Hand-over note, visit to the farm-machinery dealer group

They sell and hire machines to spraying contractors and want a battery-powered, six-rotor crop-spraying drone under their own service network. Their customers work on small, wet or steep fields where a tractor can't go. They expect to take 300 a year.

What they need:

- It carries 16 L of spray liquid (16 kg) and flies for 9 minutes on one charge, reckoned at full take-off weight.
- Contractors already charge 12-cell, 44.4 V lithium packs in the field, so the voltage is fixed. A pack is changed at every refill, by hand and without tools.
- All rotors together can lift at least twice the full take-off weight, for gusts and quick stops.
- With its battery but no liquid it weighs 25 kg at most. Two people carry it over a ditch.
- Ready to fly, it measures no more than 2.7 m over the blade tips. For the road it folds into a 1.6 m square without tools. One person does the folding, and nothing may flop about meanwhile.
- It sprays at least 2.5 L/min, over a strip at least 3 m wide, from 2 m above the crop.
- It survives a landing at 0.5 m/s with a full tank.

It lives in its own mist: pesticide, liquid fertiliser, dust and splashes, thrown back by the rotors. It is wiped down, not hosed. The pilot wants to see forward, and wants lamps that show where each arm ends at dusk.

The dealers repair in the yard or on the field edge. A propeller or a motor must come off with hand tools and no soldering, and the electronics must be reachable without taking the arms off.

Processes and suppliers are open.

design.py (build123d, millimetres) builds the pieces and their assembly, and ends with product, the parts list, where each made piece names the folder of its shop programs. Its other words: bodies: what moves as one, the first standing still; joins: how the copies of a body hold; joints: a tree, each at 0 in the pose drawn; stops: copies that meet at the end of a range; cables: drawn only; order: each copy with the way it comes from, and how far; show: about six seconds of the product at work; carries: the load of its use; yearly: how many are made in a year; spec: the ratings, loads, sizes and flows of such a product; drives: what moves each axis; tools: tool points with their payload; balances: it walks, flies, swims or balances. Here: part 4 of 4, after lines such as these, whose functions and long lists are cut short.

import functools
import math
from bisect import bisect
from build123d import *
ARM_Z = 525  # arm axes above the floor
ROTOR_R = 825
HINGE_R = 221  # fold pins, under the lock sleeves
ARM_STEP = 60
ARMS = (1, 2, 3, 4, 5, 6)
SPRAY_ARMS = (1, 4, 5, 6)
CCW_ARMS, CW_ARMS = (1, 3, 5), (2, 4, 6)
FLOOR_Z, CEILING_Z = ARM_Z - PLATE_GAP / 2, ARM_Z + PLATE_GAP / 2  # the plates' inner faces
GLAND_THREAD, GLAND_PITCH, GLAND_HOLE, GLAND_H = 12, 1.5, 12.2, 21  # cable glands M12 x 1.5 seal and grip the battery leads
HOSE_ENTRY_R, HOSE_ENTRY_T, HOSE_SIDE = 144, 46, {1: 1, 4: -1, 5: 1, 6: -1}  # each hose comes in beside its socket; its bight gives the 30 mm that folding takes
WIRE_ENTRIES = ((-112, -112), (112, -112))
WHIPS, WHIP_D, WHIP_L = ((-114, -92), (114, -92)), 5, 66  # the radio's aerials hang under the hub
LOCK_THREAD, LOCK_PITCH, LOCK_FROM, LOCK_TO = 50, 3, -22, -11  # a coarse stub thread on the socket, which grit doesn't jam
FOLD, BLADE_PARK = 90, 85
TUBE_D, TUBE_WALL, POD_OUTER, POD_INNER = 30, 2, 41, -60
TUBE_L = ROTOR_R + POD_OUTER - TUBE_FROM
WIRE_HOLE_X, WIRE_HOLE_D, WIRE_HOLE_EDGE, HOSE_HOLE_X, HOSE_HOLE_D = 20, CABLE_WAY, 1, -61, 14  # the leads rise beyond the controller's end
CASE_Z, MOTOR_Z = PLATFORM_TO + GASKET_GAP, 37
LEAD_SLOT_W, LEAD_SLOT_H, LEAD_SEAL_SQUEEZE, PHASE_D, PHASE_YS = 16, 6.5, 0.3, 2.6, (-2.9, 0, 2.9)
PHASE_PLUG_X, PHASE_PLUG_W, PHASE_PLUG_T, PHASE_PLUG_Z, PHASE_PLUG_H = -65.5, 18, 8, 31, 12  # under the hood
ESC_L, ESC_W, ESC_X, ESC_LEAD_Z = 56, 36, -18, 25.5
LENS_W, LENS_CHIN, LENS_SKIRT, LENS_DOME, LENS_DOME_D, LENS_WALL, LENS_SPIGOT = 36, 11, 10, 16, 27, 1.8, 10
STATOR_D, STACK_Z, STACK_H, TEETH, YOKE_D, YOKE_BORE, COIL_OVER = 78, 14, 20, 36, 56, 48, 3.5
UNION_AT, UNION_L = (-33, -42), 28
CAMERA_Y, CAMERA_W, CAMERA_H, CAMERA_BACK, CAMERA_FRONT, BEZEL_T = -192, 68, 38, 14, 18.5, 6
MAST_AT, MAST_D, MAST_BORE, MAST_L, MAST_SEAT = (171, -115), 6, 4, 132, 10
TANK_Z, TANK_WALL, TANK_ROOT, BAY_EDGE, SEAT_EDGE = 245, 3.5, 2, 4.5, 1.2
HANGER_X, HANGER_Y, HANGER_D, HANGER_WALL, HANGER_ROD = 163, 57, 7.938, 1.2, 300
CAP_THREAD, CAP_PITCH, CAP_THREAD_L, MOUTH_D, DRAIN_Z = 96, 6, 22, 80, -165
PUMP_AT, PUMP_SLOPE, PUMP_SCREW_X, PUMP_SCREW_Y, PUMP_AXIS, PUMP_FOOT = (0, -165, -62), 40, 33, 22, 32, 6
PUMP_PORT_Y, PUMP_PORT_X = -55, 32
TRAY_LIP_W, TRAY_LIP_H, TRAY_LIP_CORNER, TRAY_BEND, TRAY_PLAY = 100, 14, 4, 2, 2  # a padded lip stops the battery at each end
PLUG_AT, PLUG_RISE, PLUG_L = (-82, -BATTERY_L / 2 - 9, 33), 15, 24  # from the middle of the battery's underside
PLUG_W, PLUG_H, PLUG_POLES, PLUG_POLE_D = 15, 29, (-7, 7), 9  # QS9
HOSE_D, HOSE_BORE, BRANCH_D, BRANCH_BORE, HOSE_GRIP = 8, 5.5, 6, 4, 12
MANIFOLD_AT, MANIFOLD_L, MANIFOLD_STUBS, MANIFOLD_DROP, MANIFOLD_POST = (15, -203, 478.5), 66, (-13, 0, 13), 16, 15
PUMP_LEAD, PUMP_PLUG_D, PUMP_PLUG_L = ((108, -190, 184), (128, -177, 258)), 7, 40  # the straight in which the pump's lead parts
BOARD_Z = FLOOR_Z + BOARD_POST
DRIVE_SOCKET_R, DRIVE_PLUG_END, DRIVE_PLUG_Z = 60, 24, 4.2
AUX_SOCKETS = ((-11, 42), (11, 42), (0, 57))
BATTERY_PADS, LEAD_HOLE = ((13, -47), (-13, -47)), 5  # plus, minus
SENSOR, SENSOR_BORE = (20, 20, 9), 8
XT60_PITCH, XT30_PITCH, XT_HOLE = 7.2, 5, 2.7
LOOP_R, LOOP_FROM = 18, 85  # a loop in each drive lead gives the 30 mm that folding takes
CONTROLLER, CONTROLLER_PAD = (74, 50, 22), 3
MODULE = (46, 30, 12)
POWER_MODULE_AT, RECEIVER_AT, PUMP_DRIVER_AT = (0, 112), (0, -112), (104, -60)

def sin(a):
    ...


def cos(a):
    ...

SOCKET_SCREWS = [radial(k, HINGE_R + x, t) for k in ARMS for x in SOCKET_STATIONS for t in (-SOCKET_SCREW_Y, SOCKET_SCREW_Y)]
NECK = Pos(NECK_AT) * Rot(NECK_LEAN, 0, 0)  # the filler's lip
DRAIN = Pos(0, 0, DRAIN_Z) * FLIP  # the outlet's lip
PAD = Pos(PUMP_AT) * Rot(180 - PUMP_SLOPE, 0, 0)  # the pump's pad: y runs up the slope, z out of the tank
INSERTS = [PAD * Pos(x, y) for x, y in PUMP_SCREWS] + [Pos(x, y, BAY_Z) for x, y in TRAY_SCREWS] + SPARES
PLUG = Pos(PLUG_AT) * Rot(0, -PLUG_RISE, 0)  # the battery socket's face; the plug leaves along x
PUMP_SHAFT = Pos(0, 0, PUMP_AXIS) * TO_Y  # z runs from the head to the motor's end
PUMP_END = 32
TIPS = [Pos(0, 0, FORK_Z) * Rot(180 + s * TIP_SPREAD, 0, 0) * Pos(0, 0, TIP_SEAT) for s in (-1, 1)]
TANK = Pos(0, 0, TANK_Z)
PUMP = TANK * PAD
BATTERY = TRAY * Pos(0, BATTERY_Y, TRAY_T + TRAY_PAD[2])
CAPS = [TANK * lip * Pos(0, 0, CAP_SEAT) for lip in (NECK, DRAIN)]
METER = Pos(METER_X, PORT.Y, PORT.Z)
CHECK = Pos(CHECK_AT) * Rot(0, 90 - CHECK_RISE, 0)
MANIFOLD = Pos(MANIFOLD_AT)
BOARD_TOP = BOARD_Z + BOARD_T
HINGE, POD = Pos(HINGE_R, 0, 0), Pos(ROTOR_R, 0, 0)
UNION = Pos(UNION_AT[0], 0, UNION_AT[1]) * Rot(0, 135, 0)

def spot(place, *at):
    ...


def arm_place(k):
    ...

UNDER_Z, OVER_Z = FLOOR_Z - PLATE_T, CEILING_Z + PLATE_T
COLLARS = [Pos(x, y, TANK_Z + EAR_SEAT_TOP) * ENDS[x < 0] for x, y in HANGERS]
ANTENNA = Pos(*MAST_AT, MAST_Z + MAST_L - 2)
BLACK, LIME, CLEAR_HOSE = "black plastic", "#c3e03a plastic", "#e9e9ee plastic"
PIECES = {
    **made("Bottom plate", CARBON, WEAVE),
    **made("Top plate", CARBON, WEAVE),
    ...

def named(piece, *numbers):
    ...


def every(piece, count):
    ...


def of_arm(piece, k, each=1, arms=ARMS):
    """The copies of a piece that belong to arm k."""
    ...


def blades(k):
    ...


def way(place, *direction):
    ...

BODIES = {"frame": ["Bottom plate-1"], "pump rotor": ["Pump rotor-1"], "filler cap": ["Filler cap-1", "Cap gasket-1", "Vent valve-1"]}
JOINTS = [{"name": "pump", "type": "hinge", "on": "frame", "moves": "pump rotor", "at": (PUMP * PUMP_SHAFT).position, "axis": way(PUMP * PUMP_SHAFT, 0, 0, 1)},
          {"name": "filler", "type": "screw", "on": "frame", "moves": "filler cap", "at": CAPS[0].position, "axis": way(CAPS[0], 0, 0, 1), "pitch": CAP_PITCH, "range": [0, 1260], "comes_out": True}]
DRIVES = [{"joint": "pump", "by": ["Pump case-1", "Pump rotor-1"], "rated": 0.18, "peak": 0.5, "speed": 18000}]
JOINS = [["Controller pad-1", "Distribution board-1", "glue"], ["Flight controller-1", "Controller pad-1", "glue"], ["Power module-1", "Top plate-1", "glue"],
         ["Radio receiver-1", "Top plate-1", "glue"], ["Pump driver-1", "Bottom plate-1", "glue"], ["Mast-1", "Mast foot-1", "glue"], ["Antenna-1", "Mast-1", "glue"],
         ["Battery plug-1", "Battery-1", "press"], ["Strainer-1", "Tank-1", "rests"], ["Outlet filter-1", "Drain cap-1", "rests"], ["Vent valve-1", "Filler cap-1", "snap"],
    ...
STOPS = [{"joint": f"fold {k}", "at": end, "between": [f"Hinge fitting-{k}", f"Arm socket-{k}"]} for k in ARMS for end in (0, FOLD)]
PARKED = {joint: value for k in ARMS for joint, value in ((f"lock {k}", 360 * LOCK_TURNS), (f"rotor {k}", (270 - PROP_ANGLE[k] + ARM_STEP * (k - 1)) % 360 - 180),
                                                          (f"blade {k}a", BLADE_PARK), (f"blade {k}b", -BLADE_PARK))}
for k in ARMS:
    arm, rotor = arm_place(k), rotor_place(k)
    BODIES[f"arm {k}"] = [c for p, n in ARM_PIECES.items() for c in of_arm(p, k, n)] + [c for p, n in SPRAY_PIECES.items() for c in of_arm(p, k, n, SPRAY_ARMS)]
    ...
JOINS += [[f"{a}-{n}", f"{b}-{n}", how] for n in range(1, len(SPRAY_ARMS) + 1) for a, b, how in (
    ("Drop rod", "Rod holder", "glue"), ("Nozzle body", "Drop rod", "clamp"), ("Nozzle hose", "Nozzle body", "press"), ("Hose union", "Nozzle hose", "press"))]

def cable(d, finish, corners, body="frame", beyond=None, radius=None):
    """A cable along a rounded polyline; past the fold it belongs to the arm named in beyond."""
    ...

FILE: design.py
def arm_cables(k):
    """At the hinge the hose lies low and away from the pin, so that it bends at R 19 when the arm is folded."""
    def on(*points):
        return [spot(arm_place(k), *p) for p in points]

    def through_hinge(y, z):
        return (HINGE_R - 30, y, z), (HINGE_R + 30, y, z)

    def to_controller(x, y, z):
        return (ROTOR_R + x, y, z), (ROTOR_R + x, y, ESC_LEAD_Z), (ROTOR_R + ESC_X + ESC_L / 2, y, ESC_LEAD_Z)

    arm, plug_z, pole = f"arm {k}", BOARD_TOP + DRIVE_PLUG_Z - ARM_Z, XT60_PITCH / 2
    side = min(CONTROLLER[0] / 2 / max(abs(cos(ARM_STEP * (k - 1))), 0.01), CONTROLLER[1] / 2 / max(abs(sin(ARM_STEP * (k - 1))), 0.01))
    near, far, wide = LOOP_FROM, LOOP_FROM + 2 * LOOP_R + 1, 2 * LOOP_R + 5
    tail_z, tail_end = MOTOR_Z + 2, ROTOR_R - (YOKE_D + STATOR_D) / 4 + 1
    runs = [cable(4.4, colour, on((DRIVE_SOCKET_R + DRIVE_PLUG_END, s * pole, plug_z), (far, s * pole, plug_z), (far, s * wide, 2), (near, s * wide, 6), (near, s * pole, 7),
                                  *through_hinge(s * 2.6, 1.5), (ROTOR_R + POD_INNER, s * pole, 2), *to_controller(WIRE_HOLE_X + 5.5, s * pole, -4)), beyond=arm)
            for s, colour in ((1, "red rubber"), (-1, "black rubber"))]
    runs += [cable(2.6, "grey rubber", on((side, 0, 11), (side + 12, 0, 11), (near, wide, 13), (far - 12, 0, 13), *through_hinge(0, 6.5), *to_controller(WIRE_HOLE_X - 1, 0, 7)), beyond=arm),
             cable(2, "black rubber", on((ROTOR_R + POD_OUTER - LENS_SPIGOT - 1.6, 7, 3), *to_controller(WIRE_HOLE_X - 2, 7, 3)), arm)]
    runs += [cable(PHASE_D, "black rubber", on((ROTOR_R + PHASE_PLUG_X + PHASE_PLUG_T / 2, y, tail_z), (tail_end, y, tail_z), (tail_end, y, MOTOR_Z + STACK_Z - COIL_OVER)), arm)
             for y in PHASE_YS]
    if k in SPRAY_ARMS:
        (x, y, z), under, entry, lane = MANIFOLD_AT, UNDER_Z - 24 - ARM_Z, HOSE_SIDE[k] * HOSE_ENTRY_T, (-3, -4.5)
        stub = {5: MANIFOLD_STUBS[0], 6: MANIFOLD_STUBS[1], 1: MANIFOLD_STUBS[2]}.get(k)
        start = [(x - MANIFOLD_L / 2 + 8, y, z), (-68, y, z - 4), (-84, -140, z - 10)] if stub is None else [(x + stub, y, z - MANIFOLD_DROP + 8), (x + stub, y, z - 40)]
        start += [(x + 3 * stub, y + 50, z - 40)] if k == 1 else []
        under = under if k in (1, 4) else z - 40 - ARM_Z
        union = spot(POD * UNION, 0, 0, HOSE_GRIP - UNION_L / 2)
        runs += [cable(BRANCH_D, CLEAR_HOSE, start + on((HOSE_ENTRY_R, entry, under), (HOSE_ENTRY_R, entry, lane[1]), (near, entry, -6), (near, lane[0], -6), *through_hinge(*lane),
                                                       (union.X + union.Z - lane[1], 0, lane[1]), union), beyond=arm)]
    return runs


def hub_cables():
    top, lid, (left, right) = BOARD_TOP + CONTROLLER_PAD + CONTROLLER[2], OVER_Z + MODULE[2] / 2, WIRE_ENTRIES
    (ax, ay), (bx, by), (cx, cy), plug_top = *AUX_SOCKETS, BOARD_TOP + 18
    (px, py), sensor_z, high = BATTERY_PADS[0], BOARD_Z - SENSOR[2] / 2, top - 4
    driver = Pos(*PUMP_DRIVER_AT, FLOOR_Z + MODULE[2]) * Rot(0, 0, -30)
    leads = [cable(6.4, colour, [spot(BATTERY * PLUG, PLUG_L, 0, z), spot(BATTERY * PLUG, PLUG_L + 14, 0, z), (x - 30, -125, 420 + z), (x, y, UNDER_Z - GLAND_H - 16), (x, y, BOARD_Z)])
             for (x, y), z, colour in zip(BATTERY_PADS, PLUG_POLES, ("red rubber", "black rubber"))]
    pump_end = [spot(PUMP * PUMP_SHAFT, 0, 14, z) for z in (PUMP_END, PUMP_END + 22)]
    leads += [cable(1.8, "black rubber", [(x, y, FLOOR_Z + 5), (x, y, high + 2), (math.copysign(24, x), -50, high + 2), (math.copysign(18, x), -50, lid + 3),
                                          (math.copysign(18, x), RECEIVER_AT[1] + MODULE[1] / 2, lid + 3)]) for x, y in WHIPS]
    return leads + [cable(d, "black rubber", corners) for d, corners in (
        (2, [(px, py - SENSOR[1] / 2, sensor_z), (px, -80, sensor_z), (px, -80, high - 3), (px, -CONTROLLER[1] / 2, high - 3)]),
        (3.5, [*pump_end, (20, -232, 214), *PUMP_LEAD, (137, -162, 335), (118, -140, 400), (right[0], right[1] + 1.8, 470), (right[0], right[1] + 1.8, 534),
               (122, -92, 534), spot(driver, 14, 0, 18), spot(driver, 14, 0, 0)]),
        (3, [spot(ANTENNA, 0, 9, 0), (MAST_AT[0] + 3, MAST_AT[1] + 7, 620), (MAST_AT[0] + 3, MAST_AT[1] + 7, 560), (187, MAST_AT[1] + 7, 520), (187, MAST_AT[1] + 7, 484),
             (right[0], right[1] - 1.9, 482), (right[0], right[1] - 1.9, high - 1), (CONTROLLER[0] / 2 + 18, -20, high - 1), (CONTROLLER[0] / 2, -20, high - 1)]),
        (3, [spot(METER, -4, 0, 10), (-186, -146, 200), (-178, -140, 280), (-150, -130, 350), (*left, 465), (*left, high - 1), (-CONTROLLER[0] / 2 - 18, -20, high - 1),
             (-CONTROLLER[0] / 2, -20, high - 1)]),
        (3.5, [(ax, ay, plug_top), (ax, ay, lid + 2), (ax, POWER_MODULE_AT[1] - MODULE[1] / 2, lid)]),
        (3.5, [(bx, by, plug_top), (bx, by, lid - 3), (48, -8, lid - 3), (72, -28, 537), spot(driver, -14, 5, 16), spot(driver, -14, 5, 0)]),
        (2, [(CONTROLLER[0] / 2, -12, 531), (62, -30, 531), spot(driver, -14, -6, 12), spot(driver, -14, -6, 0)]),
        (3, [(4, POWER_MODULE_AT[1] - MODULE[1] / 2, lid), (4, 72, lid), (4, 12, lid + 8), (4, 12, top)]),
        (2, [(0, RECEIVER_AT[1] + MODULE[1] / 2, lid), (0, -12, lid), (0, -12, top)]),
        (3, [(cx, cy, plug_top), (cx, cy, lid - 4), (-22, cy - 8, lid - 4), (-22, -20, lid - 4), (-4, -70, 538), (-4, CAMERA_Y + CAMERA_BACK, 532)]),
        (2, [(4, CAMERA_Y + CAMERA_BACK, 532), (4, -45, 538), (4, -45, lid), (8, RECEIVER_AT[1] + MODULE[1] / 2, lid)]))]


def put(names, towards=(0, 0, 1), travel=30, **more):
    return {"put": [names] if isinstance(names, str) else names, "from": list(towards), "travel": travel, **more}


def laid(names, how="threaded"):
    return {"put": [names] if isinstance(names, str) else names, "in_place": how}


ABOVE, BELOW = (0, 0, 1), (0, 0, -1)


def arm_steps(k):
    """The arm is built on the bench, on its socket: the hinge first, then the sleeve and the pod over its tip. The controller's leads go down the tube plug first, and the hose after them.
    The blade strap is slid on as a loose roll before the pod, and drawn tight."""
    out, inward, across = (way(arm_place(k), *d) for d in ((1, 0, 0), (-1, 0, 0), (0, 1, 0)))
    (outer_low, outer_high), (inner_low, inner_high) = of_arm("Bearing outer ring", k, 2), of_arm("Bearing inner ring", k, 2)
    steps = [{"group": f"bell {k}", "steps": [put(f"Motor bell-{k}"), put(f"Motor shaft-{k}", ABOVE, 50), put(f"Magnet ring-{k}", BELOW, 40)]},
             {"group": f"motor {k}", "steps": [put(f"Motor base-{k}"), put([outer_low, inner_low], BELOW), put(f"Bearing spacer-{k}"), put([outer_high, inner_high]),
                                              put([f"Stator-{k}", f"Stator windings-{k}"], ABOVE, 40), put(f"@bell {k}", ABOVE, 45), put(f"Shaft washer-{k}", BELOW),
                                              put(f"Shaft screw-{k}", BELOW), put(f"Controller case-{k}", BELOW), put(of_arm("Motor screw", k, 4), BELOW)]},
             {"group": f"lamp {k}", "steps": [put(f"Lamp lens-{k}"), put(f"Tip lamp-{k}", inward)]},
             {"group": f"sleeve {k}", "steps": [put(f"Lock sleeve-{k}"), laid(f"Sleeve ring-{k}")]},
             {"group": f"tube {k}", "steps": [put(f"Arm tube-{k}"), put(f"Hinge fitting-{k}", inward, 90)]}]
    bench = [put(f"Arm socket-{k}"), put(f"Splash shield-{k}", out, 45), put(f"@tube {k}", out, 50),
             *[put(copy, across, 25) for copy in of_arm("Fold plate", k, 2) + of_arm("Fold spring", k, 2)], put(f"Fold pin-{k}"),
             {"put": [f"@sleeve {k}"], "path": [way(arm_place(k), 4 * LOCK_PITCH, 0, 0), way(arm_place(k), TUBE_L + 40, 0, 0)], "lead": LOCK_PITCH, "at": spot(arm_place(k), HINGE_R, 0, 0)},
             put(f"Spigot screw-{k}", BELOW), put(f"Blade strap-{k}", out, 300), put(f"Motor mount-{k}", out, 110),
             put(f"Twist screw-{k}", across), put(of_arm("Clamp screw", k, 2), across), put(f"Case gasket-{k}"), put([f"Motor controller-{k}", f"Lead seal-{k}"]), put(f"@motor {k}"),
             put(of_arm("Case screw", k, 4), BELOW), put(f"Phase plug-{k}"), put(f"Lead cover-{k}", ABOVE, 60), put(of_arm("Cover screw", k, 2), ABOVE, 60), put(f"@lamp {k}", out),
             *[put(rivet, way(arm_place(k), 0, s, 0), 10) for rivet, s in zip(of_arm("Lamp rivet", k, 2), (1, -1))]]
    if k in SPRAY_ARMS:
        n = SPRAY_ARMS.index(k) + 1
        bench += [put(f"Rod holder-{n}", BELOW), put(f"Holder screw-{n}", across), put(f"Drop rod-{n}", BELOW), put([f"Nozzle body-{n}", *of_arm("Nozzle tip", k, 2, SPRAY_ARMS)], BELOW),
                  put(f"Nozzle screw-{n}", across), laid(f"Nozzle hose-{n}"), put(f"Hose union-{n}", way(arm_place(k) * UNION, 0, 0, -1), 14), laid(f"Chafe sleeve-{n}")]
    return steps + [{"group": f"arm {k}", "steps": bench}, put(f"@arm {k}", ABOVE, 50)]


def propeller_steps(k):
    """The blades are paired within 0.1 g. Propeller and bell are each balanced on the bench, and the propeller goes on whole."""
    washers = of_arm("Friction washer", k, 4)
    bench = [put(f"Propeller hub-{k}"), put(of_arm("Blade bush", k, 2)), put(washers[::2]), put(blades(k)), put(of_arm("Blade ring", k, 2)), put(washers[1::2]),
             put(f"Propeller plate-{k}"), put(of_arm("Propeller plate screw", k, 2)), put(of_arm("Blade bolt", k, 2))]
    return [{"group": f"propeller {k}", "steps": bench}, put(f"@propeller {k}"), put(of_arm("Hub screw", k, 4))]


OFF_PAD, OFF_NECK = way(PAD, 0, 0, 1), way(NECK, 0, 0, 1)
ORDER = [
    put("Bottom plate-1"), put(every("Grommet", 6)), put(every("Lead gland", 2), BELOW), put(every("Gland nut", 2)),
    put(every("Board post", 4)), put(every("Board screw", 4), BELOW),
    put("Pump driver-1"), put(every("Radio aerial", 2), BELOW), put(every("Aerial nut", 2)),
    *[step for k in ARMS for step in arm_steps(k)], put(every("Lower socket screw", len(SOCKET_SCREWS)), BELOW),
    put(["Camera-1", "Camera lens-1", *every("Headlamp", 2)], ABOVE, 50), put(["Camera screw-1", *every("Manifold post", 2)], BELOW),
    {"group": "legs", "steps": [put("Leg frame-1"), put(every("Leg joiner", 2), (-1, 0, 0), 80), put("Leg frame-2", (-1, 0, 0), 80), put(every("Leg saddle", 2))]},
    put("@legs", BELOW, 40), put(every("Plate washer", 4)), put(every("Leg screw", 4)), laid(every("Leg tie", 2), "tied"),
    put("Manifold-1", BELOW), put(every("Manifold screw", 2), BELOW),
    put(every("Hanger rod", 4), ABOVE, HANGER_ROD), put(named("Tank washer", 5, 6, 7, 8)), put(every("Plate nut", 4)),
    {"group": "outlet", "steps": [put("Drain cap-1"), put("Cap gasket-2"), put("Outlet filter-1"), put("Outlet elbow-1", BELOW)]},
    {"group": "filler", "steps": [put("Filler cap-1"), put(["Cap gasket-1", "Vent valve-1"], way(NECK, 0, 0, -1))]},
    {"group": "tank", "steps": [put("Tank-1"), *[put(f"Tank insert-{n}", way(place, 0, 0, 1)) for n, place in enumerate(INSERTS, 1)],
                                put(every("Hanger tube", 4), ABOVE, 100), put(every("Tank collar", 4), ABOVE, 200),
                                *[put(f"Collar screw-{n}", way(place, 1, 0, 0), 10) for n, place in enumerate(COLLARS, 1)],
                                put("Battery tray-1", ABOVE, 160), put(every("Tray washer", 4)), put(every("Tray screw", 4)),
                                put(every("Tray pad", 2) + every("Lip pad", 2)), put(every("Hanger foot", 4)),
                                put("@outlet", BELOW, lead=CAP_PITCH, at=CAPS[1].position), put(["Pump case-1", "Pump rotor-1"], OFF_PAD),
                                put(every("Pump washer", 4), OFF_PAD), put(every("Pump screw", 4), OFF_PAD), put("Strainer-1", OFF_NECK, 40),
                                put("@filler", OFF_NECK, lead=CAP_PITCH, at=CAPS[0].position)]},
    put("@tank", BELOW, 420), put(every("Tank washer", 4), BELOW), put(every("Tank nut", 4), BELOW),
    laid("Meter hose-1"), put("Flow meter-1", (-1, 0, 0), 15), laid("Suction hose-1"), laid("Delivery hose-1"), put("Check valve-1", way(CHECK, 0, 0, 1), 15), laid("Riser hose-1"),
    put("Pump plug-1", (0, -1, 0)),
    {"group": "deck", "steps": [put("Top plate-1"), put(every("Canopy post", 6)), put(every("Post screw", 6), BELOW), put(["Power module-1", "Radio receiver-1"])]},
    put("@deck"), put(every("Upper socket screw", len(SOCKET_SCREWS))),
    {"group": "board", "steps": [put("Distribution board-1"), put(every("Drive socket", 6) + every("Auxiliary socket", 3)), put("Current sensor-1", BELOW)]},
    put("@board", ABOVE, 70), put(named("Board screw", 5, 6, 7, 8)),
    *[{"put": [f"Drive plug-{k}"], "path": [way(arm_place(k), 12, 0, 0), [0, 0, 12], way(arm_place(k), -45, 0, 0), [0, 0, 50]]} for k in ARMS],
    put("Controller pad-1"), put("Flight controller-1"), put(every("Auxiliary plug", 3)),
    put("Mast foot-1"), put("Mast screw-1", BELOW), put("Mast-1"), put("Antenna-1"),
    {"put": ["Canopy-1"], "path": [[0, 0, 66], [-45, 0, 0], [0, 0, 100]]}, put(every("Canopy screw", 6)),
    *[step for k in ARMS for step in propeller_steps(k)],
    {"put": ["Battery-1"], "path": [[0, 0, TRAY_LIP_H], [0, 380, 0]]}, laid(every("Battery strap", 2), "tied"), put("Battery plug-1", way(PLUG, 1, 0, 0), 15),
]


def spin(turns):
    return {f"rotor {k}": 360 * turns * (1 if k in CCW_ARMS else -1) for k in ARMS}


product = {
    "name": "Six-rotor crop sprayer, 16 L",
    "yearly": 300,
    "pieces": PIECES,
    "bodies": BODIES,
    "joins": JOINS,
    "joints": JOINTS,
    "stops": STOPS,
    "drives": DRIVES,
    "tools": [{"on": "Tank-1", "at": [0, 0, TANK_Z], "payload_kg": 16}],
    "balances": True,
    # Supply: the battery gives 44.4 V, 112 A in hover and 360 A at most, through its anti-spark plug and two 8 AWG leads. These come up through a gland each and are soldered
    #   into the distribution board from above; the joints are varnished like the board. The plus lead passes through the Hall sensor, which takes 5 V from the flight controller;
    #   by its signal that counts the charge used, and holds the current to 160 A after five seconds. The drives' rail has no fuse, which would drop the craft.
    #   Each auxiliary socket has a 5 A fuse on the board. There is no stop button: the pilot disarms by radio, and pulling the battery plug cuts every drive.
    # Rotors 1 to 6: each motor's three tails plug into the 80 A controller under it, which takes 44.4 V (17.5 A in hover, and is set to 60 A at most) from its XT60 socket by a red
    #   and a black 12 AWG lead, and its throttle from the flight controller by a grey lead; all three pass through socket, hinge and tube. No brakes and no encoders.
    # Tip lamps: 12 V 0.1 A from their arm's controller, by a twin lead.
    # Pump: 44.4 V 1.4 A from auxiliary socket 2 through the pump driver, by twin leads with a plug at the tank's front; the driver's throttle comes from the flight controller.
    # All plugs and sockets under the canopy are packed with silicone grease, afresh each time one is parted.
    # Power module, on auxiliary socket 1: 5 V 3 A to the flight controller.
    # Camera and headlamps: 44.4 V 0.15 A from auxiliary socket 3, by a twin lead; the video goes to the radio receiver.
    # Antenna, radio receiver and flow meter: 5 V and data from the flight controller, one cable each. The two aerials' leads plug into the receiver.
    # Four 6 mm hoses run from the manifold through arms 1, 4, 5 and 6 to the unions at the drop rods; they bend at the folds, and stand among the cables
    # At each hinge the leads and the hose wear 100 mm of braided sleeving, which isn't drawn
    "cables": [run for k in ARMS for run in arm_cables(k)] + hub_cables(),
    "order": ORDER,
    "show": [{"move": PARKED, "seconds": 0.6},
             {"move": {f"fold {k}": FOLD for k in ARMS}, "seconds": 1},
             {"move": {f"fold {k}": 0 for k in ARMS}, "seconds": 1},
             {"move": dict.fromkeys(PARKED, 0), "seconds": 0.6},
             {"light": True, "move": spin(1), "seconds": 0.8},
             {"move": {**spin(6), "pump": 2160}, "seconds": 2.5, "steady": True}],
    "carries": [{"on": ["Tank-1"], "newtons": 157}],
    "spec": {"grams": 21500,  # 15.5 kg empty and a 6 kg battery
             "volts": 44.4, "watts": 4700, "run_hours": 0.15,
             "loads": [{"in": "Tank-1", "bar": 0.04},  # the tank is vented, and bears only the head of its liquid
                       {"on": "Propeller hub-1", "newtons": 147, "way": [0, 0, 1]}],  # full thrust
             "flows": [{"of": "water", "bar": 0.04, "in": spot(TANK * DRAIN, 0, 0, -CAP_THREAD_L), "out": spot(METER, 0, 2, 0), "bore": 4},
                       {"of": "water", "bar": 5, "in": spot(PUMP, PUMP_PORT_X - HOSE_GRIP - 2, PUMP_PORT_Y, PUMP_AXIS), "out": spot(MANIFOLD, 10 - MANIFOLD_L / 2, 0, 0), "bore": 4},
                       {"of": "water", "bar": 5, "in": spot(arm_place(1) * POD * UNION, 0, 0, 0), "out": spot(arm_place(1) * POD * TIPS[0], 0, 0, 14), "bore": 3}]},
}
